**Background**

Operators of inspection-class ROVs need to pick up, turn and free objects on the seabed and on structures. Their vehicles have electric power but no hydraulic supply. They need an electric manipulator arm with five functions: slew, shoulder, elbow, jaw rotation and grip. The jaws must also cut rope. Forty arms are needed a year.

**Goals**

- Reach 850 mm from the slew axis to the fingertips, and lift 25 kg in the jaws at full reach, on a vehicle leaning up to 10 degrees.
- Move at least 100 degrees in slew, 80 at the shoulder and 130 at the elbow.
- Turn the jaws endlessly, with at least 20 N m.
- Open at least 120 mm at the fingertips and grip with at least 400 N.
- Cut soft rope up to 12 mm.
- Keep hold of arm and load when power fails.

**Constraints**

- Seawater to 300 m, IP68, with 3,000 hours of immersion between overhauls.
- Mass in air at most 26 kg.
- Supply 24 to 36 V DC, nominally 36 V; 360 W in all and 4 A a function. Drivers and controller sit in the vehicle's own pod, so the arm's leads end in wet-mate plugs.
- The vehicle's side face lies 32 mm beside the slew axis and ends 60 mm behind it. It offers six M8 screws in two rows 46 mm apart, at 70 mm pitch, the first pair 87 mm behind the axis.
- Two vertical 8 mm studs of the vehicle pass through the base, 115 and 215 mm behind the axis and 14.5 mm toward that face.
- The base frame may extend 370 mm behind the slew axis. Leads may go further.

**Design reasoning**

**What 25 kg at full reach asks of each joint**

I take the load as gripped 80 mm ahead of the jaw pins. That point is 0.69 m from the shoulder pin, so 245 N makes 168 N m there, and the arm's own weight adds about 40. The shoulder must give about 207 N m and the elbow about 102. On a vehicle leaning 10 degrees the slew needs about 50 N m, plus 8 for friction. At 300 m the sea presses with 3.0 MPa.

**Struts instead of geared joints**

A 32 mm brushless motor gives 0.16 N m at the permitted 4 A, and a planetary gearhead of that size bears 8 N m. A rotary shoulder would need a further stage of about 26:1 and a large rotary seal at the joint. A ball screw on a lever does the same job with a 16 mm rod seal, so slew, shoulder and elbow each get an electric strut.

With the motor in line behind the screw, the shoulder strut would be about 380 mm long when shut: 263 mm plus 119 mm of gearhead, motor and brake. The raised arm leaves only 264 mm between its pins. The motor therefore lies beside the screw, 35 mm away, and drives it through two equal gears.

One housing, bearing plate and gear cap serve all three places. Rod lengths, gearheads, brakes, eyes and the elbow's longer ball nut differ.

**Force needed and force available**

The shoulder is held to 3 A. Its screw torque is 0.12 × 47 × 0.90 × 0.97 = 4.9 N m, and on a 4 mm lead at 90% that makes 6.9 kN. The shortest lever is 49 mm, with the arm 20 degrees below level, where the lift asks about 4 kN.

The elbow has the least reserve. At 4 A it makes 9.2 kN, of which pin friction takes 1.6, leaving 7.6. With the arm extended the lever is 17 mm: 102 N m asks 5.9 kN, and the sea on the rod adds 0.6. Folded, the lever is 14.8 mm and the load asks about 7 kN. It holds at both ends, folded by only 8% on an estimated friction.

The slew strut makes 3.0 kN, of which the sea takes 0.6 when the rod pushes out at 300 m. On at least 31 mm the rest is 74 N m against 58.

Each strut's screw runs in two 7200 angular-contact bearings. The shoulder's ball nut is rated 5.5 kN dynamic and 11 kN static, the elbow's 8.8 and 18.5.

**Holding on without power**

Ball screws and spur gears run back under load, so every motor has a spring-applied brake. The strut brakes are deliberately light: they slip at 3.2 kN (slew), 10.6 kN (shoulder) and 11.6 kN (elbow), above the lifting loads, so that a snag moves the arm before it breaks it. The shoulder's margin to its ball nut is only 4%, so that brake's highest torque must be measured.

**Dry housings at 300 m**

Oil filling would need a compensator and hoses. The forearm tube, 90 mm outside with a 2.5 mm wall, sees 3.0 × 45 / 2.5 = 54 MPa, which aluminium 6061-T6 bears easily; over its 165 mm it would buckle at 2.42 × 69,000 × (2.5 / 90)^2.5 / (0.92 × 1.76) = 13 MPa. The arm therefore stays dry. Face O-rings seal the housings, U-cups the rods, and a short-lipped pressure seal the wrist shaft. Each housing has a leak-test port.

**Two plates for the upper arm**

A closed tube would push both struts outside it. Two 12.7 mm side plates, 91 mm apart, let the struts and leads lie between them. Open plates are weak in twist, so the two strut pins there also act as ties. Their ends are 1:5 cones, drawn by M8 screws into spacers dowelled to the plates. The top pin is 20 mm: at 10.6 kN across 91 mm it sees about 310 MPa, where a 16 mm pin would see 600, above the 500 MPa proof stress of cold-drawn 316.

**Endless rotation without a slip ring**

A grip motor in the turning hub would need power across the wrist. Both motors stay fixed in the forearm instead. The wrist drive, 52:1 and then 41:11, gives 27 N m, less 2 for the seals. The hollow wrist shaft runs in a four-point ball bearing and a needle bearing.

The grip motor turns a 10 × 2 ball screw through 5.8:1 and 35:17, and pulls a push rod through that shaft with 5.0 kN. The rod turns with the jaws and swivels in the screw's carriage on needle thrust bearings. Each jaw gets half the pull on a 25 mm lever. I allow 3 mm of that lever for friction in the pins and 0.2 kN of the pull for the seals. The grip is then 2.4 × 22 / 80 = 0.66 kN 80 mm from the pin, and 2.4 × 22 / 117 = 0.45 kN at the tips. A 3.8:1 gearhead of the same length would move the jaws half as fast again, but give the tips only 350 N even without friction.

At 5.0 kN the ball nut, rated 3.4 kN dynamic and 8.4 static, lasts (3.4 / 5.0)³ = 0.31 million turns, which is 38,000 closings at full pull all the way. The push rod's M6 end sees 250 MPa of the 350 it stands, the ball screw's M5 tail 350 of 600, and the jaws' pivot pins about 270 of 500. A jammed blade puts the whole push on one jaw, and so at least 540 MPa in its pivot pin: opening must be held to 3 A, or the pins be of a stronger steel. Fatigue of all these parts must still be worked out. The grip bulkhead, 8 mm thick between the rails, can bend at 250 MPa when the blade cuts. That is too much for 6061-T6, so this piece is 7075-T6.

Opening the lower jaw draws a blade across a fixed cutter. Both are hardened 420 steel, and a disc spring keeps them in contact.

**Forty a year**

That volume does not carry moulds or dies. Base and side plates are laser-cut, then routed and reamed. Strut housings, yoke cheeks and the elbow bracket are milled; the forearm's caps and tube, the hub, pins and rods are turned. Gears are hobbed, and the wrist pair is case hardened. Aluminium outside is hard anodised, and pins, rods and fingers are 316.

Plastic bushes and greased bearings leave no sure electrical path between the arm's ten main bodies, so each has its own zinc anode. The anodising is masked at the screws to bond each body's pieces together.

Motors, ball screws, bearings, seals, penetrators, plugs and fasteners are bought.

**Leads that bend at one joint at a time**

Three 10-core leads serve the struts and one 18-core lead serves the forearm. Three of the four are tied along the base and to a post on the slew axis, then clipped so that each span crosses one joint. The forearm lead takes a full turn round the elbow, where a 50 mm drum limits how tightly it closes. The slew lead runs under its strut. All four end in wet-mate plugs.

**Assembly and service**

Struts and forearm are built as units, and leak-tested through their ports. The yoke closes round the shoulder strut. The upper arm is stacked on its far side plate and closed with the near one, after the leads are laid in its clips; the near cones are drawn up last. The arm joins the base before the slew pin drops in from above and the top plate goes on. The shoulder strut's rear pin draws out through the far yoke cheek.

**Check against the brief**

- Reach: met, with 851 mm against 850 with the jaws shut. The elbow stops 6 degrees short of putting the tips in line, which leaves 722 mm from the shoulder pin. The yoke cheeks therefore carry that pin 129 mm ahead of the slew axis; at 124 mm the reach would be 846. With the jaws open the upper tip reaches 873 mm.
- Lift of 25 kg, leaning 10 degrees: met by calculation at slew and shoulder; the elbow, with 8% in reserve when folded, is to be tested. Grip on a load hanging along the fingers needs a friction of 245 / (2 × 660) = 0.19, to be tested.
- Ranges: met, with 120, 90 and 145 degrees against 100, 80 and 130.
- Jaw rotation: met, endless with 25 N m against 20.
- Opening: met, with 144 mm against 120.
- Grip of 400 N: met by calculation, with about 660 N 80 mm from the pins and 450 N at the very tips, 117 mm out.
- Rope of 12 mm: the blade's notch is 16 mm wide; the cut is to be tested, at 3 A unless the jaws' pivot pins are made stronger.
- Holding without power: met by the brakes, with 3.2, 10.6 and 11.6 kN against 2.2, 4 and 7 at the struts, and 0.2 N m against 0.11 at wrist and grip.
- 300 m and IP68: to be tested, the turning wrist seal above all.
- 3,000 hours: the anodes are estimated at 4,000; to be tested, with the wear of seals, bushes and leads.
- Mass: met, 23 kg of 26.
- Supply: met only if the operators agree that their controller shares 10 A (360 W) among the moving axes; five at 4 A would take 20. At 24 V speed falls to two thirds.
- Vehicle fixings: met. The frame ends 330 mm behind the axis, of 370 allowed.
- Forty a year: met by processes without dedicated moulds or dies.

Three other weaknesses stay open. The open upper arm gives sideways, by an estimated 14 mm at the jaws when the slew brake slips; if operators find that too much, the plates must be thicker. There are no joint sensors: drivers count motor steps, and a lost zero must be found again on an end stop, unless operators ask for encoders. The elbow has under a tenth of its usable force in reserve when folded; if friction proves higher, it needs the wrist's 52:1 ratio, and the shoulder's lighter brake so that it still slips at about 11.8 kN.

design.py (build123d, millimetres) builds the pieces and their assembly, and ends with product, the parts list, where each made piece names the folder of its shop programs. Its other words: bodies: what moves as one, the first standing still; joins: how the copies of a body hold; joints: a tree, each at 0 in the pose drawn; stops: copies that meet at the end of a range; loops: pins that close a linkage; couples: gears, screws, belts and cables; cables: drawn only; order: each copy with the way it comes from, and how far; show: about six seconds of the product at work; stands: false if it is held, hung or bolted down; mounted: what a wall, door or bench holds; yearly: how many are made in a year; spec: the ratings, loads, sizes and flows of such a product; drives: what moves each axis; tools: tool points with their payload. Part 1 of 4:

FILE: design.py
"""Five-function electric manipulator for inspection ROVs: 850 mm reach, 25 kg lift, dry to 300 m."""
import math
from collections import defaultdict

from build123d import *


# ---------------------------------------------------------------- general
LEAD = 0.5  # lead-in chamfer of bores, pins and spigots
RUN = 0.05  # running play, off the shaft
FLOAT = 0.2  # end float of a spacer or link
PITCH = {2.5: 0.45, 3: 0.5, 4: 0.7, 5: 0.8, 6: 1, 8: 1.25, 10: 1.5}  # ISO coarse threads
CLEAR = {2.5: 2.7, 3: 3.4, 4: 4.5, 5: 5.5, 6: 6.6, 8: 9}
DOWEL, DOWEL_TIGHT, DOWEL_SLIP = 4, 3.98, 4.02
ANODE, ANODE_SCREW, ANODE_TAP = (16, 8), 5, 10  # zinc buttons, one on each body
CORD, GROOVE_W, GROOVE_H = 1.5, 2, 1.15  # small face seals
MODULE, PRESSURE_ANGLE, BACKLASH = 1, 20, 0.08  # all gears

# ---------------------------------------------------------------- axes, as (x, z); the slew axis is x = y = 0
MID = 71  # height of the slew strut and the shoulder pin
SHOULDER = (129, MID)
UPPER_ARM, UPPER_ANGLE = 315, 60
FORE_OFFSET, FORE_ANGLE = 78, -39  # the forearm's axis passes the elbow pin at this distance
EAR = (85, 65)  # foot of the shoulder strut, from the slew axis and MID
TOP_PIN, FOOT_PIN = (310, 63.5), (21, -59)  # on the side plate, from the shoulder pin
LUG = (54, 6)  # eye of the elbow strut, along and across the forearm from the elbow pin
STUD, CLEVIS = (-310, -35), (28, -56.5)  # the two ends of the slew strut, as (x, y)
SLEW_RANGE, SHOULDER_RANGE, ELBOW_RANGE = (-85, 35), (-80, 10), (-63, 82)
ELBOW_STOP = 82.5  # the elbow bracket's back meets the top spacers

# ---------------------------------------------------------------- drives
# A motor gives 0.04 N m an ampere; at 36 V it runs at 8,500 rpm free and 7,700 at 4 A. A gearhead bears 8 N m, and 12 briefly.
# A spur pair passes on 97% and a ball screw 90%. At 300 m the sea pushes each strut's rod in with 0.6 kN.
#   slew:     4 A, 15:1, 3.0 kN on a lever of 31 to 63; 25 kg on a vehicle that leans 10 degrees asks 50 N m, and the bushes 8
#   shoulder: 3 A, 47:1, 6.9 kN on a lever of 49 to 78; 25 kg and the arm's weight ask 3.9 kN at most
#   elbow:    4 A, 47:1, 9.2 kN on a lever of 14.8 to 54, of which the pins' friction takes 1.6; 25 kg asks 6.5 kN straight and 7.0 kN folded
#   wrist:    4 A, 52:1 and 41:11; the gearhead's 7.5 N m make 27 N m, of which the seals take 2; 44 rpm
#   grip:     4 A, 5.8:1 and 35:17, 5.0 kN on the push rod; 660 N between the fingers, 80 from their pins, and 450 N at their tips
# Each motor has a brake. A full grip and 25 N m at the wrist each put 0.11 N m back on their motor, the elbow at its limit 0.10; driven back, a strut passes on 77 to 80%.
# The struts' light brakes hold what their drives can push, and slip under a snag: the slew's at 3.2 kN, the shoulder's at 10.6 kN,
# under its ball nut's 11 kN and with 300 MPa in the top pin, and the elbow's at 11.6 kN, before the shoulder can bend the elbow pin.
# Rated holds at the poorest lever, peak at the lever as drawn: N m and degrees a second at 36 V, for the grip N and mm a second
RATIO = {"slew": 15, "shoulder": 47, "elbow": 47, "wrist": 52, "grip": 5.8}
BRAKE = {"slew": 0.11, "shoulder": 0.11, "elbow": 0.12, "wrist": 0.2, "grip": 0.2}
RATINGS = {name: {"rated": rated, "peak": peak, "speed": speed, "brake": True} for name, rated, peak, speed in (
    ("slew", 90, 160, 28), ("shoulder", 335, 490, 9), ("elbow", 118, 480, 12), ("wrist", 25, 27, 260), ("grip", 4500, 5000, 21))}

# ---------------------------------------------------------------- pins and spacers
GAP = 91  # between the base plates, and between the side plates
PIN_D, PIN_SEAT, PIN_TAP = 16, 3.5, 16
BUSH_WALL, BUSH_FLANGE = 1, 1
PIVOT_BUSH = (PIN_D, PIN_D + 2 * BUSH_WALL, 12, 24, BUSH_FLANGE)  # bore, outside, length, flange, its thickness
SPACER_D, ELBOW_SPACER_D, DRUM_D = 20, 24, 50  # the forearm lead winds round the drum, which keeps it to three diameters' radius
# The struts' pins tie the side plates against twist. Their ends are cones of 1:5, which the screws draw into spacers that are dowelled to the plates:
# at 14 kN and a friction of 0.15 the foot pin's cone holds 59 N m and the top pin's 73, against 44 and 54 when the slew's brake slips
TOP_PIN_D, TAPER, CONE_TAP = 20, 5, 12
# The cones are turned to a gauge, within 0.1 along. A spacer's floor backs the plate under the screw's head; the pin ends short of it, so that the screw tightens on the cone,
# but by less than the strut's end float, so that no cone can nip the strut
CONE_FLOOR, DRAW, CONE_FLOAT = 5, 0.4, 0.5
FOOT_CONE, TOP_CONE = (PIN_D, 18, 22, 12.5), (TOP_PIN_D, 25, 24, 15)  # pin, length of its cone; its spacer's outside, and the drilled hole that the cone runs out in
SPIGOT_D, FLANGE_L, FLANGE_T, FLANGE_DOWELS, FLANGE_ANGLE = 20, 38, 5, 29, 20  # a spacer's spigot and its two-eared flange

# ---------------------------------------------------------------- base
BASE_T, BASE_REAR, BASE_NOSE = 9.53, -330, 32
BASE_EDGE = [(BASE_REAR, -52), (-111, -92), (-86, -45)]  # the edge on the strut's side
BASE_WINDOWS, BASE_RAIL, WINDOW_TOP = [(-284, -226), (-212, -134)], 20, 2
MOUNT_X, MOUNT_Y = (-256, -60), (8, BASE_NOSE)
MOUNT_SCREWS = [(x, 20) for x in (-245, -185, -135, -70)]
MOUNT_DOWELS, MOUNT_DOWEL = [(x, 20) for x in (-231, -84)], (8, 20, 11)  # they carry the side lift, 4 kN on the front one; diameter, length, depth in the block
BASE_ANODE = (-185, 0)
SIDE_FIXINGS = [(-87 - 70 * i, z) for i in range(3) for z in (-23, 23)]  # vehicle face: 6 x M8, 70 x 46
STUD_HOLES, STUD_HOLE_D, NOTCH = [(-115, 14.5), (-215, 14.5)], 8.5, (14, 13)  # vehicle studs of 8 mm
PILLAR, PILLAR_D = (-315, 14.5), 12
SLEW_PIN_D, POST_D, POST_H, TIE_HOLE = 20, 16, 27, 6.5
SLEW_CAP_D, SLEW_CAP_T, SLEW_CAP_SCREWS = 50, 7, [(-18, 0), (18, 0)]
SLEEVE_D = 30
TIE_AT, TIE_W, TIE_T = (32, 130), 4.8, 1.3  # along the plate's edge from its rear corner
BUNDLE_TIE = -15  # behind the post

# ---------------------------------------------------------------- leads
LEAD_D, BARE_LEAD_D, SLEEVING, JACKET = 10, 8, "#26282e rubber", "#4a525a rubber"
# Nylon P-clips by their size: width, band, screw, from the screw to the nearest lead, and the leads as (further off, higher up)
CLIPS = {10: (10, 1.2, 4, 13, [(0, 0)]), 16: (12, 1.4, 5, 14, [(0, 0), (LEAD_D, 0)]), 20: (12, 1.4, 5, 14, [(0, 0), (LEAD_D, 0), (LEAD_D / 2, LEAD_D * math.sqrt(3) / 2)])}
CLIP_TAP = 8.5
YOKE_CLIP, ARM_CLIPS = (20, (84, 20), 205), [(10, (74, 28), -64), (16, (105, -47), 130), (10, (227, 58), -88)]  # size, screw, and the way from it to the leads
BRACKET_CLIP = (10, (3, 14.5), -102)  # on the bracket's back, from where that leaves the ear
PHASE_D, HALL_D, BRAKE_D, SOCKET_H = 2.8, 2, 1.6, 4.3
OUTLET, TAIL_BEND = 5, 10  # a motor's leads leave this far from its brake; their bend behind a strut's plug
BIGHTS = ([(39.5, -2.5, 190), (42.5, -1, 186), (44, 8, 177), (35, 12.5, 171), (24, 11.5, 165)], [(35, 2.5, 192), (26, 2, 184.5), (26, -12.5, 179.5), (40.5, -12.5, 179), (43.5, -4, 175.5)],
          [(31, -4.5, 193.5), (33, -11, 188), (45.5, -9, 180.5), (40, 3.5, 176), (27, 7.5, 172.5)])  # of phases, Hall cores and brake in a strut's motor bore
HALL_LOOP = [(19, 7.5, 4), (22, 5.5, 6.5), (27, 1.5, 5)]  # from the wire way into the board's socket
STRUT_PLUG_D, FORE_PLUG_D, PLUG_BODY, PLUG_NOSE, PLUG_WALL = 12, 14, 10, 6, 1.5  # inside the penetrators
SLACK = [(-452, -45, 92, 120), (-370, -44, 128, 149), (-251, -57, 132, 150), (-129, -50, 137, 156), (-65, -16, 147, 165)]  # x, y, lowest and highest lead
PLUG_X, PLUG_Y, PLUG_D = -600, (-88, -60, -32, -4), 24

# ---------------------------------------------------------------- yoke
CHEEK_T, CHEEK_IN = 12.7, 31.5
YOKE_HALF, YOKE_REAR, YOKE_STEP, YOKE_NECK, YOKE_BOSS = 43.8, 35, 42, 53, 20
YOKE_SLOT, YOKE_SLOT_END = 34, 37
YOKE_SCREW_X, YOKE_SCREW_Z, YOKE_COUNTERBORE, YOKE_WASHER, EAR_COUNTERBORE = 23, 30, (21, 6), (8.4, 20, 2), 6
SLEW_BUSH = (20, 23, 21.5, 30, 1.5)
CLEVIS_X, CLEVIS_SCREW, CLEVIS_H, CLEVIS_GAP, CLEVIS_BASE, CLEVIS_R = (42, 66), 53, 36, 24, 8, 12
CLEVIS_DOWELS, CLEVIS_PIN_L, WEB = [(59, -13), (59, 13)], 33.5, 2.5
YOKE_ANODE = (62, 0)

# ---------------------------------------------------------------- upper arm
PLATE_T, PLATE_R, RAIL, BAR, BAR_ANGLE = 12.7, 22, 8.5, 7, 56
BAR_FIRST, BAR_PITCH, BARS, WINDOW_R = 62, 67, 4, (8, 10, 10, 10, 5)
PIVOT_BORE, STRUT_BORE, PLATE_COUNTERBORE = 25, 21, 6.5  # round the screw heads
ARM_ANODE = (188, -24.5)

# ---------------------------------------------------------------- strut: z runs from the rear pin to the eye, x to the motor
CENTRES = 35  # screw to motor
BLOCK_X, BLOCK_HALF, BLOCK_CHAMFER = (-28, 65), 30, 10
CAP_END, CAP_FLOOR, CAP_FLANGE, PLATE_REAR, PLATE_FRONT, FLANGE_FRONT = 7, 12, 28, 34, 56, 74
HEAD_REAR, HOUSING_FRONT, NOSE = 198, 226, 233
CAP_R, CAP_CORNER, CAP_LUG, GEAR_ROOM = 22, 8, 14, 19.25
TUBE_R, TUBE_CHAMFER, HEAD_HALF, HEAD_X = 22.5, 12, 25, 19
STRUT_SCREWS = [(x, s * y) for x, y in ((-12, 26), (17.5, 26), (55, 19)) for s in (-1, 1)]
STRUT_DOWELS, SEAL_R = [(3, 26), (32, -26)], 21.5
THRUST, THRUST_LIP = (10, 30, 9), 24  # a pair of 7200 angular-contact bearings; the lock nut's socket enters the lip
SHIM, BUFFER = (19, 29.9, 1), (18, 24, 2)
OUTBOARD, OUTBOARD_Z = (8, 16, 5), 9  # a 688 bearing on the end of the gearhead's shaft
SCREW_D, SCREW_LEAD, SCREW_END, SCREW_COLLAR, DRIVE_D, DRIVE_END = 12, 4, 208, (15, 3), 8, 13.5
SCREW_SOCKET = (6, 8)  # a hexagon in the screw's tip holds it while the lock nut is tightened to 18 N m
NUT_D, NUT_THREAD, NUT_NOSE, NUT_DEEP, NUT_RECESS, SPANNER_HOLE = 24, 18, 6, 7.5, (16, 1.5), (3, 2)
NUT_L, ROD_L = {"slew": 28, "shoulder": 28, "elbow": 34}, {"slew": 156, "shoulder": 157, "elbow": 142.7}  # the elbow's rod meets its buffer before the jaws reach the strut
GUIDE_BORE, GUIDE_END, MOTOR_BORE, MOTOR_BORE_END = 25, 212, 33, 194
WIRE_WAY_D, WIRE_WAY_R, WIRE_WAY_ANGLE, WIRE_WAY_END = 10, 18, 145, 174  # beside the motor's bore: its leads pass the brake here
FLUTE_X, FLUTE_D, FLUTE_DEEP, FLUTE_Z = 15.5, 19.05, 4.5, (85, 187)  # the waist between the two tubes is a ball mill's groove
STRUT_ANODE = (10, 65)  # between a dowel and a screw of the flange
ROD_D, ROD_HEAD, ROD_BORE, ROD_FLATS, RING_D, RING_L = 16, 12, 12.5, (14, 5), 22, 8
ROD_BUSH_Z, ROD_BUSH_L, ROD_SEAL, WIPER = 213, 6, (16, 24, 5), (16, 22, 4)
AIR_NOTCH = (3.5, 1.5)
EYE_W, EYE_THREAD, EYE_STUD = 16, 10, 13
EYE_RELIEF = (3, 1)  # at the stud's root: its width, and its depth, which is the radius of its corners too
# The shoulder's eye is pulled at every lift, and has a long neck that keeps the ring's bending from the stud; the elbow's has no room for one before the gland
ROD_EYE, SHOULDER_EYE = (PIN_D, 13.5, 12.5), (TOP_PIN_D, 14, 20)  # its pin, its outside radius, and its neck from the pin to the rod's tip
GLAND_PCD, GLAND_COUNTERBORE = 35, (6.2, 3.5)
PORT_Z, PORT_D, PORT_RING, PORT_SCREW, COVER = 211.5, 16, 17, (12, 9), (32, 26, 3.04)
PLUG_Z = 45  # leak-test port
PENETRATOR = (25, 17, 150, 143)  # width, height, where its body and its boot end
GEAR_TEETH, GEAR_FRONT, GEAR_FACE, GEAR_L, GEAR_HUB = 35, 31.5, 10, 17, 22
KEY, KEY_SUNK, KEYWAY_TOP = (2, 2, 16), 1.2, 5  # DIN 6885

# ---------------------------------------------------------------- gearmotors and their boards
MOTOR_D, MOTOR_L, MOTOR_FACE, MOTOR_PILOT, MOTOR_PCD = 32, 60, 39, 16, 26
GEARHEAD_L, BRAKE_L = {5.8: 27, 15: 36, 47: 43, 52: 43}, 16  # gearheads by ratio
MOTOR_ANGLES, HEX = (60, 120, 240, 300), 7
BOARD_D, BOARD_W, BOARD_T, BOARD_HOLES, BOARD_LIFT, SOCKET_Y = 30, 22, 1.6, 21, 3, 6.5

# ---------------------------------------------------------------- forearm: z runs along it from the elbow pin, x away from that pin
TUBE_D, TUBE_BORE, COLLAR_D, STEP_D, NOSE_D = 90, 85, 108, 84, 48
REAR_FACE, REAR_FLANGE, TUBE_REAR, REAR_COLLAR, FRONT_COLLAR, TUBE_FRONT, FRONT_FLANGE, FRONT_STEP, FRONT_FACE = 10, 20, 27, 50, 164, 192, 200, 216, 222
COLLAR_SLOPE, COLLAR_PCD, COLLAR_SCREWS = 9, 100, 8
PILOT_L, RECESS_D, REAR_FLOOR, TAIL_POCKET = 3, 76, 25, (12, 15)
TUBE_RING, TUBE_GROOVE = (88, 2), (2.7, 1.5)
FORE_PORT, FORE_PORT_SCREW, FORE_PLUG = 28, 16, (21, -28)
BRACKET_W, BRACKET_R, BRACKET_SLOT, BRACKET_FLOOR, LUG_R = 40, 22, 16.6, -49, 12
THROAT_R = 15  # where the fork's legs run into the foot
FOOT_T, FOOT_TOE, FOOT_KNEE, FOOT_HALF, FOOT_NOTCH, LEAD_WAY = 7, (15, 1), 6, 34, (-10, 12.5), (19, 3)
FOOT_SCREWS, FOOT_DOWELS = [(x, s * y) for x, y in ((-26, 24), (7, 26)) for s in (-1, 1)], [(-10, -25), (-10, 25)]
FORE_ANODE = (-3, 1.5)
# Both drives stand still in the tube, and are turned with the front cap by one pitch of its screws, so that the leads from the port pass the wrist's brake
DRIVE_TURN = 360 / COLLAR_SCREWS
FORE_CENTRES, WRIST_TEETH, GRIP_TEETH, SHIFT = 26, (11, 41), (17, 35), 0.3
MAIN, MAIN_Z, MAIN_RELIEF, TAIL, TAIL_Z = (25, 47, 12), 199, 40, (17, 30, 13), 154  # bearings QJ1005 and NA4903
TAIL_TIGHT, SNAP_RING, SNAP_GROOVE = 0.01, (16.4, 19.9, 1.2), 1.3  # the NA4903's inner ring has a ground m5 seat and a snap ring WR17
PINION_NEEDLE, SCREW_NEEDLE, NEEDLE_THRUST = (8, 12, 8), (6, 10, 8), (6, 19, 3, 2.75)  # HK0808, HK0608; AXK0619 on a thin washer, and its thick one
NEEDLE_D, NEEDLE_COUNT, CUP_WALL = 1.5, {6: 12, 8: 15}, 0.5
NEEDLE_TIGHT = 0.03  # the needle bearings are pressed into seats of R6, as aluminium asks
WRIST_BULKHEAD, RETAINER_Z, RETAINER_BORE, LEG_CORNER = (150, 173), 191, 35, (10.5, 21)
WRIST_SCREWS, WRIST_DOWELS = [(x, y) for x in (-15, 15) for y in (-29.5, 29.5)], [(22, 25), (-22, -25)]
WRIST_GEARS, WHEEL_HEX, WHEEL_CORNER, WHEEL_HUB, SHAFT_NUT = (173.5, 190.5), 22, 0.8, 31, (20, 32, 6)
COUPLING_D, COUPLING_Z, COUPLING_CORNER, HEX_CORNERS = 14, (152.5, 164.5), 0.5, 7.85  # both hexagons bear on the whole of its flats: 225 MPa at 7.5 N m, on steel of 48 HRC
LIP_SEAL, LIP_SEAL_Z, DIRT_LIP, LAND_LEAD = (30, 38, 4), 213, (30, 42, 4), (0.6, 2)
RAIL_W, RAIL_Y, RAIL_SCREWS, BOARD_Z = 20, (19, 27), [(x, y) for x in (-5, 5) for y in (-23, 23)], (80, 116)
GRIP_BULKHEAD, GRIP_FACE, GRIP_HEX, CABLE_WAY = (36, 44), 4.5, 5, 14  # the grip's wheel turns behind the wrist's brake
GRIP_SCREW_D, GRIP_LEAD, GRIP_SCREW, GRIP_NUT = 10, 2, (19, 53.5, 108), (18, 29, 16, 7)  # tail, thread and tip; body and nose
CARRIAGE_W, CARRIAGE_Z, CARRIAGE_WINDOW, SWIVEL_Z, SWIVEL_WALL = 19, 101, 26, 145.25, 6
PUSH_D, PUSH_TAIL, PUSH_STEP, PUSH_THREAD, PUSH_END = 12, 10, 212, 8.5, 125.5
PUSH_SEAL, PUSH_WIPER, PUSH_BUSH, TAIL_BUSH = (12, 20, 5), (12, 18, 4), (12, 14, 10), (10, 12, 10)

# ---------------------------------------------------------------- hub and jaws
HUB_D, HUB_REAR, HUB_FLANGE_D, HUB_FLANGE, HUB_FRONT = 54, 218, 92, 239, 250
NECK_D, NECK_Z, HUB_FLOOR, HUB_PCD, HUB_PILOT, HUB_SPIGOT = 46, 223, 231, 36, (26, 6), (43, 2.5)
HUB_GROOVE = (243, 1.5, 1)  # round the flange's rim: place, width, depth
HUB_ANODE, JAW_ANODE = (0, -37.5), -19
JAW_BLOCK, JAW_BASE, JAW_POCKET = (97, 58), 263, (40, 51, 253)
JAW_SCREWS = [(x, y) for x in (-35, 35) for y in (-23, 23)]
JAW_PIVOT, JAW_OPEN, JAW_EAR, JAW_W, JAW_PIN_D = (37.5, 284), 37, 10, 24, 8
FINGER_T, BLADE_T, CUTTER_T, JAW_BUSH_L, CUTTER_SPACER = 6.35, 6.5, 5, 20, (5.3, 8, 6)
# On a jaw, as (outward, forward) from its pivot
JAW_LINK, FINGER_SCREWS, FINGER_TIE, ROOT_R = (-25, -4.5), [(-2.5, 20), (-26, 20)], (-25, 80), 7
FINGER = [(5, 13), (3, 28), (-2, 44), (-13, 82), (-23, 106), (-34, 117), (-37.5, 117), (-37.5, 107), (-33.5, 103), (-33.5, 13)]
ROPE_NOTCH, FINGER_NICK, SERRATIONS = ((-1, 38), 8), ((-35, 30), 3.5), (42, 6, 10, 0.8)  # first, pitch, count, depth
BLADE = [(5.5, 12), (2, 28), (-3, 44), (-17, 86), (-31, 86), (-31, 34), (-17, 28), (-11, 12)]
EDGE_LAND, SET_BACK = 0.2, 2  # both edges are bevelled at 45 degrees; the fingers' notch lies behind the blade's
DISC_SPRING, JAW_SHIM = (8.2, 16, 0.6, 0.7), (8, 14, FLOAT)  # bore, outside, thickness, height as fitted, which a picked shim sets
LINK_L, LINK_R, CROSS_X, CROSS_R, FINGER_SPACER_D = 17, 7.5, 10, 7, 10
CUTTER = [(30, 263.5), (30, 271), (24, 278), (-7, 296), (-32, 296), (-36, 316), (-48, 330), (-60, 350), (-67, 349), (-67, 260), (-52, 260), (-42, 270), (16, 270), (19, 263.5)]
CUTTER_NOTCH, CUTTER_EYES = ((-41, 327), 12), [(-13, 282), (-37.5, 284)]
CUTTER_SCREWS, OUTRIGGER = [(25, 269), (-62, 272), (-62, 301)], 5  # half its width
CUTTER_DOWELS = [(-62, 281), (-62, 292)]

# ---------------------------------------------------------------- worked out
CHEEK_OUT = CHEEK_IN + CHEEK_T
BASE_TOP = GAP / 2 + BASE_T
MOUNT_DOWEL_TIGHT, MOUNT_DOWEL_SLIP = (round(MOUNT_DOWEL[0] + fit - DOWEL, 2) for fit in (DOWEL_TIGHT, DOWEL_SLIP))
PLATE_DOWEL_DEEP = FLANGE_T + 1
EAR_IN = JAW_W / 2 + FLOAT  # inner face of the jaw block's ears and of the links
EAR_OUT = EAR_IN + FINGER_T
CUTTER_Y = JAW_W / 2 + FINGER_T + BLADE_T  # a disc spring keeps the blade against the cutter
THRUST_Z = PLATE_FRONT - SHIM[2] - 2 * THRUST[2]
NUT_HOME = PLATE_FRONT + BUFFER[2]
STROKE = {name: GUIDE_END - BUFFER[2] - ROD_HEAD - NUT_L[name] - NUT_HOME for name in NUT_L}  # from buffer to buffer
EYE_NECK = {name: (SHOULDER_EYE if name == "shoulder" else ROD_EYE)[2] for name in NUT_L}
SHORTEST = {name: NUT_HOME + NUT_L[name] + ROD_L[name] + EYE_NECK[name] for name in NUT_L}  # pin to pin
BULKHEAD_D = TUBE_BORE - 2 * RUN  # the tube steadies both bulkheads
THRUST_PACK, PINION_JOURNAL = sum(NEEDLE_THRUST[2:]), PINION_NEEDLE[0] - 0.01
TAIL_SEAT, PINION_SEAT, SCREW_SEAT = (size[1] - NEEDLE_TIGHT for size in (TAIL, PINION_NEEDLE, SCREW_NEEDLE))
GRIP_GEARS = (GRIP_BULKHEAD[0] - THRUST_PACK - GRIP_FACE, GRIP_BULKHEAD[0] - THRUST_PACK)
ELBOW_X = -FORE_OFFSET
LUG_AT = (ELBOW_X + LUG[1], LUG[0])
ROOT_FRONT = FINGER_SCREWS[0][1] + ROOT_R


def turn(point, degrees, origin=(0, 0)):
    c, s = math.cos(math.radians(degrees)), math.sin(math.radians(degrees))
    return (origin[0] + point[0] * c - point[1] * s, origin[1] + point[0] * s + point[1] * c)


def heading(a, b):
    return math.degrees(math.atan2(b[1] - a[1], b[0] - a[0]))


def circle_of(diameter, angles, centre=(0, 0)):
    return [turn((diameter / 2, 0), a, centre) for a in angles]


def link_ends(opening):
    """A link's pin in the jaw and its pin in the crosshead, as (x, z)."""
    x, z = turn(JAW_LINK, -opening, JAW_PIVOT)
    return (x, z), (CROSS_X, z - math.sqrt(LINK_L**2 - (x - CROSS_X) ** 2))


ELBOW = turn((UPPER_ARM, 0), UPPER_ANGLE, SHOULDER)
LINK_FRONT, LINK_REAR = link_ends(JAW_OPEN)
CROSS_Z = LINK_REAR[1]
GRIP_STROKE = CROSS_Z - link_ends(0)[1][1]
TAIL_END = TAIL_Z - SNAP_GROOVE - 1.2
PLATE_PINS = [((0, 0), PIVOT_BORE), ((UPPER_ARM, 0), PIVOT_BORE), (TOP_PIN, STRUT_BORE), (FOOT_PIN, STRUT_BORE)]
PLATE_DOWELS = [p for pin in (TOP_PIN, FOOT_PIN) for p in circle_of(FLANGE_DOWELS, (FLANGE_ANGLE, FLANGE_ANGLE + 180), pin)]
WIRE_WAY = turn((WIRE_WAY_R, 0), WIRE_WAY_ANGLE, (CENTRES, 0))
EDGE_ANGLE = heading(*BASE_EDGE[:2])
COLLAR_HOLES = circle_of(COLLAR_PCD, [(k + 0.5) * 360 / COLLAR_SCREWS for k in range(COLLAR_SCREWS)])
GLAND_HOLES = circle_of(GLAND_PCD, range(45, 360, 90))
HUB_HOLES = circle_of(HUB_PCD, range(0, 360, 60))
PORT_HOLES = [(a * PORT_SCREW[0], b * PORT_SCREW[1]) for a in (-1, 1) for b in (-1, 1)]
WAYS = {"+X": (1, 0, 0), "-X": (-1, 0, 0), "+Y": (0, 1, 0), "-Y": (0, -1, 0), "+Z": (0, 0, 1), "-Z": (0, 0, -1)}


# ================================================================ sketches and hole features
def on(way, level, *points):
    """Places on a face that looks that way; the points give the other two coordinates, in the order x, y, z."""
    k = "XYZ".index(way[1])
    return [Location(Plane((*p[:k], level, *p[k:]), x_dir=(0, 1, 0) if k == 0 else (1, 0, 0), z_dir=WAYS[way])) for p in points or [(0, 0)]]


def polygon(points, mode=Mode.ADD):
    area = sum(a[0] * b[1] - b[0] * a[1] for a, b in zip(points, [*points[1:], points[0]]))
    return Polygon(*(points if area > 0 else points[::-1]), align=None, mode=mode)


def box(x0, x1, y0, y1, mode=Mode.ADD):
    return polygon([(x0, y0), (x1, y0), (x1, y1), (x0, y1)], mode)


def belt(*circles, mode=Mode.ADD):
    """The outline drawn taut round circles (centre, radius), listed counter-clockwise."""
    points = []
    for (a, ra), (b, rb) in zip(circles, [*circles[1:], circles[0]]):
        normal = heading(a, b) - math.degrees(math.acos((ra - rb) / math.dist(a, b)))
        points += [turn((r, 0), normal, p) for p, r in ((a, ra), (b, rb)) if r or p is a]
    polygon(points, mode)
    for centre, r in circles:
        if r:
            with Locations(centre):
                Circle(r, mode=mode)


def near(shapes, *points):
    return [shapes.sort_by_distance(p)[0] for p in points]


def profile(*corners):
    """Half the section of a round piece, as (diameter, z); a third number chamfers that corner."""
    spots, points = [Vector(c[0] / 2, c[1]) for c in corners], []
    for k, corner in enumerate(corners):
        neighbours = (spots[k - 1], spots[(k + 1) % len(spots)])
        points += [spots[k] + (n - spots[k]).normalized() * corner[2] for n in neighbours] if len(corner) > 2 else [spots[k]]
    with BuildSketch(Plane.XZ) as half:
        polygon([(p.X, p.Y) for p in points])
    return half.sketch


def sink(*corners):
    """Cuts a round hole of that section down from each current place."""
    add(Solid.revolve(profile((0, 0), *corners, (0, corners[-1][1])).face(), 360, Axis.Z), mode=Mode.SUBTRACT)


def drilled(d, depth):
    sink((d, 0), (d, -depth))


def seat(d, depth, lead=LEAD):
    sink((d + 2 * lead, 0), (d, -lead), (d, -depth))


def tapped(d, depth):
    """A blind thread, drilled two pitches deeper."""
    core = d - PITCH[d]
    sink((d, 0), (d, -depth), (core, -depth), (core, -depth - 2 * PITCH[d]))


def countersunk(d, depth):
    head = 2.24 * d + 0.06
    sink((head, 0), (CLEAR[d], (CLEAR[d] - head) / 2), (CLEAR[d], -depth))


def face_groove(bore, width=GROOVE_W, depth=GROOVE_H):
    add(Solid.revolve(profile((bore, 0), (bore + 2 * width, 0), (bore + 2 * width, -depth), (bore, -depth)).face(), 360, Axis.Z), mode=Mode.SUBTRACT)


def teeth(count, shift=0.0):
    """A spur gear's outline, with a tooth on +x."""
    alpha, pitch = math.radians(PRESSURE_ANGLE), MODULE * count / 2
    base, tip, root = pitch * math.cos(alpha), pitch + MODULE * (1 + shift), pitch - MODULE * (1.25 - shift)
    involute = lambda a: math.tan(a) - a
    half = lambda r: math.degrees((math.pi / 2 + 2 * shift * math.tan(alpha) - BACKLASH / MODULE) / count + involute(alpha) - involute(math.acos(min(base / r, 1))))
    foot = root + 0.35 * MODULE
    flank = [(root, half(foot) + math.degrees(0.25 * MODULE / root)), *((r, half(r)) for r in (foot, (foot + tip) / 2, tip))]
    with BuildSketch() as gear:
        with BuildLine():
            for k in range(count):
                up, down, following = ([turn((r, 0), 360 * n / count + s * a) for r, a in flank] for n, s in ((k, -1), (k, 1), (k + 1, -1)))
                Line(up[0], up[1])
                ThreePointArc(*up[1:])
                RadiusArc(up[3], down[3], -tip)
                ThreePointArc(*down[:0:-1])
                Polyline(down[1], down[0], following[0])
        make_face()
    return gear.sketch


# ================================================================ pins and spacers
def cross_pin(d, length, thread=8, depth=PIN_TAP, both=True):
    with BuildPart() as pin:
        revolve(profile((0, 0), (d - RUN, 0, LEAD), (d - RUN, length, LEAD), (0, length)), Axis.Z)
        with Locations(*on("+Z", length), *(on("-Z", 0) if both else [])):
            tapped(thread, depth)
    return pin.part


def sleeve(bore, outside, length):
    with BuildPart() as ring:
        revolve(profile((bore, 0, 0.3), (outside, 0, 0.3), (outside, length, 0.3), (bore, length, 0.3)), Axis.Z)
    return ring.part


def make_cross_pin():
    return cross_pin(PIN_D, GAP + 2 * PIN_SEAT)


def coned_pin(d, cone, *_):
    """z = 0 is its middle."""
    end, d = GAP / 2 + PIN_SEAT - CONE_FLOOR - DRAW, d - RUN
    with BuildPart() as pin:
        revolve(profile((0, -end), (d - cone / TAPER, -end, LEAD), (d, cone - end), (d, end - cone), (d - cone / TAPER, end, LEAD), (0, end)), Axis.Z)
        with Locations(*on("+Z", end), *on("-Z", -end)):
            tapped(8, CONE_TAP)
    return pin.part


def coned_spacer(d, cone, outside, relief, length):
    """z = 0 lies on the side plate, and the spigot stands in its seat."""
    spigot, rim, mouth, floor = SPIGOT_D - RUN, FLANGE_L + 2, d + 0.1, CONE_FLOOR - PIN_SEAT
    apex = floor + DRAW + cone - (d - RUN) * TAPER
    with BuildPart() as spacer:
        revolve(profile((CLEAR[8], -PIN_SEAT), (spigot, -PIN_SEAT, LEAD), (spigot, 0), (rim, 0), (rim, FLANGE_T), (outside, FLANGE_T),
                        (outside, length, 0.3), (mouth, length, LEAD), (mouth, apex + mouth * TAPER), (relief, apex + relief * TAPER), (relief, floor), (CLEAR[8], floor)), Axis.Z)
        with BuildSketch():
            Circle(rim)
            SlotOverall(FLANGE_L, outside + 1, mode=Mode.SUBTRACT)
        extrude(amount=FLANGE_T, mode=Mode.SUBTRACT)
        with Locations(*on("-Z", 0, *circle_of(FLANGE_DOWELS, (0, 180)))):
            drilled(DOWEL_SLIP, FLANGE_T)
    return spacer.part


def make_top_pin():
    return coned_pin(*TOP_CONE)


def make_foot_pin():
    return coned_pin(*FOOT_CONE)


def make_ear_pin():
    """Draws out through the far cheek by its spare thread, to change the shoulder strut."""
    return cross_pin(PIN_D, CHEEK_OUT + CHEEK_IN + PIN_SEAT, 6, 12)


def make_clevis_pin():
    return cross_pin(PIN_D, CLEVIS_PIN_L, 6, 15, both=False)


def make_pin_spacer():
    return sleeve(PIN_D + 0.1, SPACER_D, GAP / 2 - CAP_R - BUSH_FLANGE - FLOAT)


def make_ear_spacer():
    return sleeve(PIN_D + 0.1, SPACER_D, CHEEK_IN - CAP_R - BUSH_FLANGE - FLOAT)


def make_top_spacer():
    return coned_spacer(*TOP_CONE, GAP / 2 - EYE_W / 2 - CONE_FLOAT)


def make_foot_spacer():
    return coned_spacer(*FOOT_CONE, GAP / 2 - CAP_R - BUSH_FLANGE - CONE_FLOAT)


def make_elbow_spacer():
    return sleeve(PIN_D + 0.1, ELBOW_SPACER_D, GAP / 2 - BRACKET_W / 2 - BUSH_FLANGE - FLOAT)


def make_elbow_drum():
    return sleeve(PIN_D + 0.1, DRUM_D, GAP / 2 - BRACKET_W / 2 - BUSH_FLANGE - FLOAT)


def make_clevis_washer():
    return sleeve(PIN_D + 0.1, SPACER_D, (CLEVIS_GAP - EYE_W) / 2 - FLOAT)


# ================================================================ base
def base_outline():
    with BuildSketch() as flat:
        box(BASE_REAR, 0, 0, BASE_NOSE)
        polygon([(BASE_REAR, 0), *BASE_EDGE, (BASE_EDGE[2][0], 0)])
        belt(((0, 0), BASE_NOSE), ((BASE_EDGE[2][0], 0), 0), (BASE_EDGE[2], 0))
        fillet(near(flat.vertices(), (BASE_REAR, BASE_NOSE), *BASE_EDGE), 6)
        for x0, x1 in BASE_WINDOWS:
            edge = lambda x: BASE_EDGE[0][1] + (x - BASE_REAR) * math.tan(math.radians(EDGE_ANGLE)) + BASE_RAIL / math.cos(math.radians(EDGE_ANGLE))
            corners = [(x0, edge(x0)), (x1, edge(x1)), (x1, WINDOW_TOP), (x0, WINDOW_TOP)]
            polygon(corners, Mode.SUBTRACT)
            fillet(near(flat.vertices(), *corners), 6)
    return flat.sketch


def base_plate(side):
    """z = 0 is the inner face; side is 1 for the top plate and -1 for the bottom one."""
    outer, inner = ("+Z", "-Z")[::side]
    with BuildPart() as plate:
        extrude(base_outline(), BASE_T, dir=(0, 0, side))
        with Locations(*on(outer, side * BASE_T, *MOUNT_SCREWS, PILLAR)):
            countersunk(6, BASE_T)
        with Locations(*on(outer, side * BASE_T, STUD)):
            countersunk(8, BASE_T)
        with Locations(*on(inner, 0, STUD)):
            seat(PIN_D, PIN_SEAT)
        with Locations(*on(inner, 0, *STUD_HOLES)):
            drilled(STUD_HOLE_D, BASE_T)
        with Locations(*on(inner, 0, *MOUNT_DOWELS)):
            drilled(MOUNT_DOWEL_SLIP, BASE_T)
        with Locations(*on(inner, 0)):
            seat(SLEW_PIN_D if side > 0 else POST_D, BASE_T)
        if side > 0:
            with Locations(*on(inner, 0, *SLEW_CAP_SCREWS)):
                drilled(5, BASE_T)  # M5
            with Locations(*on(inner, 0, turn((TIE_AT[0], BASE_RAIL + TIE_T / 2 + 1), EDGE_ANGLE, BASE_EDGE[0]))):
                drilled(TIE_HOLE, BASE_T)
            with Locations(*on("-Y", -BASE_NOSE - 1, (0, BASE_T / 2))):
                drilled(5, BASE_NOSE)  # M5, locks the slew pin
    return plate.part


def make_top_plate():
    return base_plate(1)


def make_bottom_plate():
    return base_plate(-1)


def make_mounting_block():
    with BuildPart() as block:
        with BuildSketch():
            box(*MOUNT_X, *MOUNT_Y)
            for x, _ in STUD_HOLES:  # the vehicle's studs pass here
                box(x - NOTCH[0] / 2, x + NOTCH[0] / 2, MOUNT_Y[0], MOUNT_Y[0] + NOTCH[1], Mode.SUBTRACT)
        extrude(amount=GAP / 2, both=True)
        with Locations(*on("+Y", MOUNT_Y[1], *SIDE_FIXINGS)):
            drilled(8, MOUNT_Y[1] - MOUNT_Y[0])  # M8
        with Locations(*on("+Z", GAP / 2, *MOUNT_SCREWS), *on("-Z", -GAP / 2, *MOUNT_SCREWS)):
            tapped(6, 12)
        with Locations(*on("+Z", GAP / 2, *MOUNT_DOWELS), *on("-Z", -GAP / 2, *MOUNT_DOWELS)):
            drilled(MOUNT_DOWEL_TIGHT, MOUNT_DOWEL[2] + 0.5)
        with Locations(*on("-Y", MOUNT_Y[0], BASE_ANODE)):
            tapped(ANODE_SCREW, ANODE_TAP)
    return block.part


def make_pillar():
    return cross_pin(PILLAR_D + RUN, GAP, 6, 12)


def make_slew_pin():
    """z = 0 is the shoulder that stands on the bottom plate; the harness is tied to the post on top."""
    top = GAP + BASE_T
    with BuildPart() as pin:
        revolve(profile((0, -BASE_T), (POST_D - RUN, -BASE_T, LEAD), (POST_D - RUN, 0), (SLEW_PIN_D - RUN, 0, LEAD), (SLEW_PIN_D - RUN, top, LEAD),
                        (POST_D - RUN, top), (POST_D - RUN, top + POST_H, 1), (0, top + POST_H)), Axis.Z)
        with Locations(*on("+Y", POST_D / 2, (0, top + POST_H - BASE_T - math.sqrt(TIE_HOLE**2 - TIE_W**2) / 2))):
            drilled(TIE_HOLE, POST_D)
    return pin.part


def make_slew_cap():
    with BuildPart() as cap:
        revolve(profile((POST_D, 0, LEAD), (SLEW_CAP_D, 0, 0.3), (SLEW_CAP_D, SLEW_CAP_T, 1), (POST_D, SLEW_CAP_T, 0.3)), Axis.Z)
        with Locations(*on("+Z", SLEW_CAP_T, *SLEW_CAP_SCREWS)):
            countersunk(5, SLEW_CAP_T)
    return cap.part


def make_slew_sleeve():
    return sleeve(SLEW_PIN_D + 0.1, SLEEVE_D, YOKE_SLOT - FLOAT)


# ================================================================ yoke
def cheek(side):
    """x forward, y up from the strut's height; z = 0 is the inner face. side is 1 for the cheek that carries the clevis."""
    outer, inner = ("+Z", "-Z")[::side]
    pivot, face = (SHOULDER[0], 0), side * CHEEK_T
    with BuildPart() as plate:
        with BuildSketch() as flat:
            polygon([(-YOKE_REAR, -YOKE_HALF), (YOKE_STEP, -YOKE_HALF), (YOKE_STEP, -YOKE_BOSS), (YOKE_NECK, -YOKE_BOSS), (YOKE_NECK, YOKE_HALF), (-YOKE_REAR, YOKE_HALF)])
            belt((pivot, YOKE_BOSS), (EAR, YOKE_BOSS), ((YOKE_NECK, YOKE_HALF), 0), ((YOKE_NECK, -YOKE_BOSS), 0))
            with Locations((YOKE_SLOT_END, 0)):  # the slew rod swings into this slot
                SlotOverall(3 * YOKE_REAR, YOKE_SLOT, align=(Align.MAX, Align.CENTER), mode=Mode.SUBTRACT)
            fillet(near(flat.vertices(), (YOKE_STEP, -YOKE_BOSS), (YOKE_NECK, YOKE_HALF), (YOKE_STEP, -YOKE_HALF)), 7)
        extrude(amount=face)
        with Locations(*on(outer, face, (-YOKE_SCREW_X, -YOKE_SCREW_Z), (-YOKE_SCREW_X, YOKE_SCREW_Z))):
            countersunk(8, CHEEK_T)
        with Locations(*on(outer, face, (YOKE_SCREW_X, -YOKE_SCREW_Z), (YOKE_SCREW_X, YOKE_SCREW_Z))):
            drilled(CLEAR[8], CHEEK_T)
            drilled(*YOKE_COUNTERBORE)
        with Locations(*on(outer, face, pivot)):
            seat(PIN_D + 2 * BUSH_WALL, CHEEK_T)
        with Locations(*on(inner, 0, EAR)):
            seat(PIN_D, PIN_SEAT if side > 0 else CHEEK_T)
        if side > 0:
            with Locations(*on(outer, face, EAR)):
                drilled(CLEAR[6], CHEEK_T)
                drilled(11, EAR_COUNTERBORE)
            with Locations(*on(outer, face, (CLEVIS_SCREW, 0))):
                drilled(8, CHEEK_T)  # M8
            with Locations(*on(outer, face, *CLEVIS_DOWELS)):
                drilled(DOWEL_TIGHT, 7)
            with Locations(*on(inner, 0, YOKE_CLIP[1])):
                tapped(CLIPS[YOKE_CLIP[0]][2], CLIP_TAP)
        else:
            with Locations(*on(outer, face, YOKE_ANODE)):
                drilled(ANODE_SCREW, CHEEK_T)  # M5
    return plate.part


def make_near_cheek():
    return cheek(1)


def make_far_cheek():
    return cheek(-1)


def make_slew_block():
    """z = 0 is the yoke's mid height."""
    holes = [(-YOKE_SCREW_X, YOKE_SCREW_Z), (YOKE_SCREW_X, YOKE_SCREW_Z)]
    with BuildPart() as block:
        with BuildSketch(Plane.XY.offset(YOKE_HALF)):
            Rectangle(2 * YOKE_REAR, 2 * CHEEK_IN)
        extrude(amount=YOKE_SLOT / 2 - YOKE_HALF)
        with Locations(*on("+Z", YOKE_HALF)):
            seat(SLEW_BUSH[1], YOKE_HALF)
        with Locations(*on("+Y", CHEEK_IN, *holes), *on("-Y", -CHEEK_IN, *holes)):
            tapped(8, 19)
    return block.part


def make_slew_clevis():
    """In the yoke's own directions; z = 0 is the rod's height."""
    back, front = -CHEEK_OUT, -CHEEK_OUT - CLEVIS_BASE
    with BuildPart() as clevis:
        with BuildSketch():
            belt((CLEVIS, CLEVIS_R), ((CLEVIS_X[1], front), 0), ((CLEVIS_X[1], back), 0), ((CLEVIS_X[0], back), 0))
        extrude(amount=CLEVIS_H / 2, both=True)
        with BuildSketch():
            polygon([(0, back), (CLEVIS_X[0], back), (CLEVIS_X[0], front), (2 * CLEVIS_X[1], front), (2 * CLEVIS_X[1], 2 * front), (0, 2 * front)])
        extrude(amount=CLEVIS_GAP / 2, both=True, mode=Mode.SUBTRACT)
        with Locations(*on("-Z", -CLEVIS_H / 2, CLEVIS)):
            seat(PIN_D, CLEVIS_PIN_L)
            drilled(CLEAR[6], CLEVIS_H)
        with Locations(*on("+Y", back, (CLEVIS_SCREW, 0))):
            drilled(CLEAR[8], CLEVIS_BASE)
        with Locations(*on("+Y", back, *CLEVIS_DOWELS)):
            drilled(DOWEL_SLIP, 4)
    return clevis.part


# ================================================================ upper arm
def lattice():
    shoulder, elbow = (0, 0), (UPPER_ARM, 0)
    with BuildSketch() as rim:
        belt((shoulder, PLATE_R), (FOOT_PIN, PLATE_R), (elbow, 0), (TOP_PIN, PLATE_R))
        belt((elbow, PLATE_R), (TOP_PIN, PLATE_R))
        fillet(near(rim.vertices(), (UPPER_ARM - PLATE_R, -6)), 10)
    with BuildSketch() as room:
        belt((shoulder, PLATE_R - RAIL), (FOOT_PIN, PLATE_R - RAIL), ((UPPER_ARM + PLATE_R - RAIL, RAIL + 4), 0), (TOP_PIN, PLATE_R - RAIL))
        with Locations(*[(BAR_FIRST + k * BAR_PITCH, 0) for k in range(BARS)]):
            Rectangle(UPPER_ARM, BAR, rotation=BAR_ANGLE, mode=Mode.SUBTRACT)
        for centre, bore in PLATE_PINS:
            with Locations(centre):
                Circle(bore / 2 + RAIL, mode=Mode.SUBTRACT)
    windows = room.faces().sort_by(SortBy.AREA)[-len(WINDOW_R):].sort_by(Axis.X)
    with BuildSketch() as flat:
        add(rim.sketch)
        for window, r in zip(windows, WINDOW_R):
            add(Face(window.outer_wire().offset_2d(-r).offset_2d(r)), mode=Mode.SUBTRACT)
    return flat.sketch


def side_plate(side):
    """x from the shoulder pin to the elbow pin; z = 0 is the inner face."""
    outer, inner = ("+Z", "-Z")[::side]
    with BuildPart() as plate:
        extrude(lattice(), PLATE_T, dir=(0, 0, side))
        for centre, bore in PLATE_PINS:
            with Locations(*on(outer, side * PLATE_T, centre)):
                drilled(CLEAR[8], PLATE_T)
                drilled(bore, PLATE_COUNTERBORE)
            with Locations(*on(inner, 0, centre)):
                seat(PIN_D if bore == PIVOT_BORE else SPIGOT_D, PIN_SEAT)
        with Locations(*on(inner, 0, *PLATE_DOWELS)):
            drilled(DOWEL_TIGHT, PLATE_DOWEL_DEEP)
        if side > 0:
            for size, at, _ in ARM_CLIPS:
                with Locations(*on(inner, 0, at)):
                    tapped(CLIPS[size][2], CLIP_TAP)
        else:
            with Locations(*on(outer, -PLATE_T, ARM_ANODE)):
                drilled(ANODE_SCREW, PLATE_T)  # M5
    return plate.part


def make_near_side_plate():
    return side_plate(1)


def make_far_side_plate():
    return side_plate(-1)


# ================================================================ strut
def block_outline(z):
    with BuildSketch(Plane.XY.offset(z)) as flat:
        box(*BLOCK_X, -BLOCK_HALF, BLOCK_HALF)
        chamfer(flat.vertices(), BLOCK_CHAMFER)
    return flat.sketch


def oval(radius, mode=Mode.ADD):
    """Round the screw and the motor."""
    with Locations((CENTRES / 2, 0)):
        SlotCenterToCenter(CENTRES, 2 * radius, mode=mode)


def make_gear_cap():
    with BuildPart() as cap:
        extrude(block_outline(CAP_FLANGE), PLATE_REAR - CAP_FLANGE, dir=(0, 0, 1))
        with BuildSketch(Plane.XY.offset(CAP_END)) as boss:
            box(-CAP_R, CENTRES, -CAP_R, CAP_R)
            fillet(boss.vertices().group_by(Axis.X)[0], CAP_CORNER)
            with Locations((CENTRES, 0)):
                Circle(CAP_R)
        extrude(amount=CAP_FLANGE - CAP_END)
        with BuildSketch(Plane.XZ):
            Circle(CAP_LUG)
            box(-CAP_LUG, CAP_LUG, 0, CAP_FLANGE / 2)
        extrude(amount=CAP_R, both=True)
        with BuildSketch(Plane.XY.offset(CAP_FLOOR)):
            oval(GEAR_ROOM)
        extrude(amount=PLATE_REAR, mode=Mode.SUBTRACT)
        with Locations(*on("+Z", CAP_FLOOR, (CENTRES, 0))):
            seat(OUTBOARD[1], CAP_FLOOR - OUTBOARD_Z)
            drilled(OUTBOARD[1] - 3, CAP_FLOOR - OUTBOARD_Z + 0.5)
        with Locations(*on("+Y", CAP_R), *on("-Y", -CAP_R)):
            seat(PIN_D + 2 * BUSH_WALL, CAP_R)
        with Locations(*on("+Z", PLATE_REAR, *STRUT_SCREWS)):
            drilled(CLEAR[4], PLATE_REAR - CAP_FLANGE)
        with Locations(*on("+Z", PLATE_REAR, *STRUT_DOWELS)):
            drilled(DOWEL_SLIP, PLATE_REAR - CAP_FLANGE)
    return cap.part

def make_bearing_plate():
    thick = PLATE_FRONT - PLATE_REAR
    with BuildPart() as plate:
        extrude(block_outline(PLATE_REAR), thick, dir=(0, 0, 1))
        with BuildSketch(Plane.XY.offset(PLATE_REAR), Plane.XY.offset(PLATE_FRONT - GROOVE_H)):
            oval(SEAL_R + GROOVE_W / 2)
            oval(SEAL_R - GROOVE_W / 2, Mode.SUBTRACT)
        extrude(amount=GROOVE_H, mode=Mode.SUBTRACT)
        with Locations(*on("+Z", PLATE_FRONT)):
            seat(THRUST[1], PLATE_FRONT - THRUST_Z)
            drilled(THRUST_LIP, thick)
        with Locations(*on("+Z", PLATE_FRONT, (CENTRES, 0))):
            seat(MOTOR_BORE, PLATE_FRONT - MOTOR_FACE)
            drilled(MOTOR_PILOT, thick)
        with Locations(*on("-Z", PLATE_REAR, *circle_of(MOTOR_PCD, MOTOR_ANGLES, (CENTRES, 0)))):
            countersunk(3, MOTOR_FACE - PLATE_REAR)
        with Locations(*on("+Z", PLATE_FRONT, *STRUT_SCREWS)):
            drilled(CLEAR[4], thick)
        with Locations(*on("+Z", PLATE_FRONT, *STRUT_DOWELS)):
            drilled(DOWEL_TIGHT, thick)
        with Locations(*on("+X", BLOCK_X[1], (0, PLUG_Z))):
            tapped(4, 9)
            drilled(4 - PITCH[4], BLOCK_X[1] - CENTRES - MOTOR_PILOT / 2)
    return plate.part


def tube_outline(z):
    """Round on the screw's side, flat-sided on the motor's."""
    with BuildSketch(Plane.XY.offset(z)) as flat:
        box(0, CENTRES + TUBE_R, -TUBE_R, TUBE_R)
        chamfer(flat.vertices().group_by(Axis.X)[-1], TUBE_CHAMFER)
        Circle(TUBE_R)
    return flat.sketch


def make_strut_housing():
    with BuildPart() as housing:
        extrude(block_outline(PLATE_FRONT), FLANGE_FRONT - PLATE_FRONT, dir=(0, 0, 1))
        extrude(tube_outline(FLANGE_FRONT), HOUSING_FRONT - FLANGE_FRONT, dir=(0, 0, 1))
        with BuildSketch(Plane.XY.offset(HEAD_REAR)):
            box(HEAD_X, CENTRES + TUBE_R, -HEAD_HALF, HEAD_HALF)
        extrude(amount=HOUSING_FRONT - HEAD_REAR)
        for s in (-1, 1):
            ball = Plane.XZ.offset(s * (TUBE_R - FLUTE_DEEP + FLUTE_D / 2))
            with BuildSketch(ball):
                with Locations((FLUTE_X, sum(FLUTE_Z) / 2)):
                    SlotCenterToCenter(FLUTE_Z[1] - FLUTE_Z[0], FLUTE_D, rotation=90)
                box(FLUTE_X, CENTRES, 0, NOSE, Mode.SUBTRACT)
            revolve(axis=Axis(ball.from_local_coords((FLUTE_X, 0)), (0, 0, 1)), mode=Mode.SUBTRACT)
        with Locations(*on("-Z", PLATE_FRONT, WIRE_WAY)):
            drilled(WIRE_WAY_D, WIRE_WAY_END - PLATE_FRONT)
        with Locations(*on("+Y", BLOCK_HALF, STRUT_ANODE), *on("-Y", -BLOCK_HALF, STRUT_ANODE)):  # the anode fits either side, as the strut stands or lies
            tapped(ANODE_SCREW, ANODE_TAP)
        with Locations(*on("-Z", PLATE_FRONT)):
            seat(GUIDE_BORE, GUIDE_END - PLATE_FRONT - 1)  # the reamer stops short of the floor
            drilled(GUIDE_BORE - 0.5, GUIDE_END - PLATE_FRONT)
        with Locations(*on("-Z", PLATE_FRONT, (CENTRES, 0))):
            seat(MOTOR_BORE, MOTOR_BORE_END - PLATE_FRONT)
            drilled(PORT_D, PORT_Z - PLATE_FRONT)
        with BuildSketch(Plane.XY.offset(PLATE_FRONT)):  # both bores breathe together, and the leak test reaches the rod seal
            box(0, CENTRES, -AIR_NOTCH[0] / 2, AIR_NOTCH[0] / 2)
        extrude(amount=AIR_NOTCH[1], mode=Mode.SUBTRACT)
        with Locations(*on("-Z", PLATE_FRONT, *STRUT_SCREWS)):
            tapped(4, 13.5)
        with Locations(*on("-Z", PLATE_FRONT, *STRUT_DOWELS)):
            drilled(DOWEL_SLIP, 6)
        with Locations(*on("+Z", HOUSING_FRONT)):
            seat(ROD_SEAL[1], HOUSING_FRONT - ROD_BUSH_Z - ROD_BUSH_L)
            drilled(ROD_D + 2 * BUSH_WALL, HOUSING_FRONT - ROD_BUSH_Z)  # its floor holds the bush against the sea's pressure
            drilled(ROD_D + 0.5, HOUSING_FRONT - GUIDE_END)
        with Locations(*on("+Z", HOUSING_FRONT, *GLAND_HOLES)):
            tapped(3, 8)
        for way, y in (("+Y", HEAD_HALF), ("-Y", -HEAD_HALF)):  # the penetrator fits either side, for a left or right hand
            with Locations(*on(way, y, (CENTRES, PORT_Z))):
                drilled(PORT_D, HEAD_HALF)
                face_groove(PORT_RING)
            with Locations(*on(way, y, *[(CENTRES + x, PORT_Z + z) for x, z in PORT_HOLES])):
                drilled(CLEAR[4], HEAD_HALF)
    return housing.part


def make_gland_cover():
    """The wiper lies deep, so that the rod's flats stay ahead of its lip."""
    bore, spigot, wiper = ROD_D + 0.3, ROD_SEAL[1] - RUN, HOUSING_FRONT + WIPER[2]
    with BuildPart() as cover:
        revolve(profile((bore, HOUSING_FRONT - 1, 0.3), (spigot, HOUSING_FRONT - 1, 0.3), (spigot, HOUSING_FRONT), (2 * TUBE_R, HOUSING_FRONT, 0.3),
                        (2 * TUBE_R, NOSE, LEAD), (WIPER[1] + 4, NOSE), (WIPER[1], wiper), (WIPER[1], HOUSING_FRONT), (bore, HOUSING_FRONT)), Axis.Z)
        with Locations(*on("+Z", NOSE, *GLAND_HOLES)):
            drilled(CLEAR[3], NOSE - HOUSING_FRONT)
            drilled(*GLAND_COUNTERBORE)
    return cover.part


def make_port_cover():
    with BuildPart() as cover:
        with BuildSketch():
            RectangleRounded(COVER[0], COVER[1], 4)
            with Locations(*PORT_HOLES):
                Circle(CLEAR[4] / 2, mode=Mode.SUBTRACT)
        extrude(amount=COVER[2])
    return cover.part


def strut_rod(name):
    """Hollow for the screw; z = 0 bears on the ball nut. Its flats hold it while nut and eye are tightened."""
    length, deep, d, relief = ROD_L[name], SCREW_END - NUT_HOME - NUT_L[name] + BUFFER[2], ROD_D - RUN, NUT_DEEP + 1.5
    with BuildPart() as rod:
        revolve(profile((0, deep), (ROD_BORE, deep), (ROD_BORE, relief), (NUT_THREAD - 1, relief), (NUT_THREAD - 1, NUT_DEEP), (NUT_THREAD, NUT_DEEP), (NUT_THREAD, 0),
                        (RING_D - RUN, 0, LEAD), (RING_D - RUN, RING_L), (NUT_D, RING_L), (NUT_D, ROD_HEAD, LEAD), (d, ROD_HEAD), (d, length - 2), (d - 1.4, length), (0, length)), Axis.Z)
        with BuildSketch(Plane.XY.offset(length)):
            Circle(ROD_D)
            Rectangle(2 * ROD_D + 2, ROD_FLATS[0], mode=Mode.SUBTRACT)
        extrude(amount=-ROD_FLATS[1], mode=Mode.SUBTRACT)
        with Locations(*on("+Z", length)):
            tapped(EYE_THREAD, EYE_STUD + 1)
    return rod.part


def make_strut_rod():
    return strut_rod("slew")


def make_shoulder_rod():
    return strut_rod("shoulder")


def make_elbow_rod():
    return strut_rod("elbow")


def make_guide_ring():
    return sleeve(RING_D, GUIDE_BORE - 2 * RUN, RING_L - FLOAT)
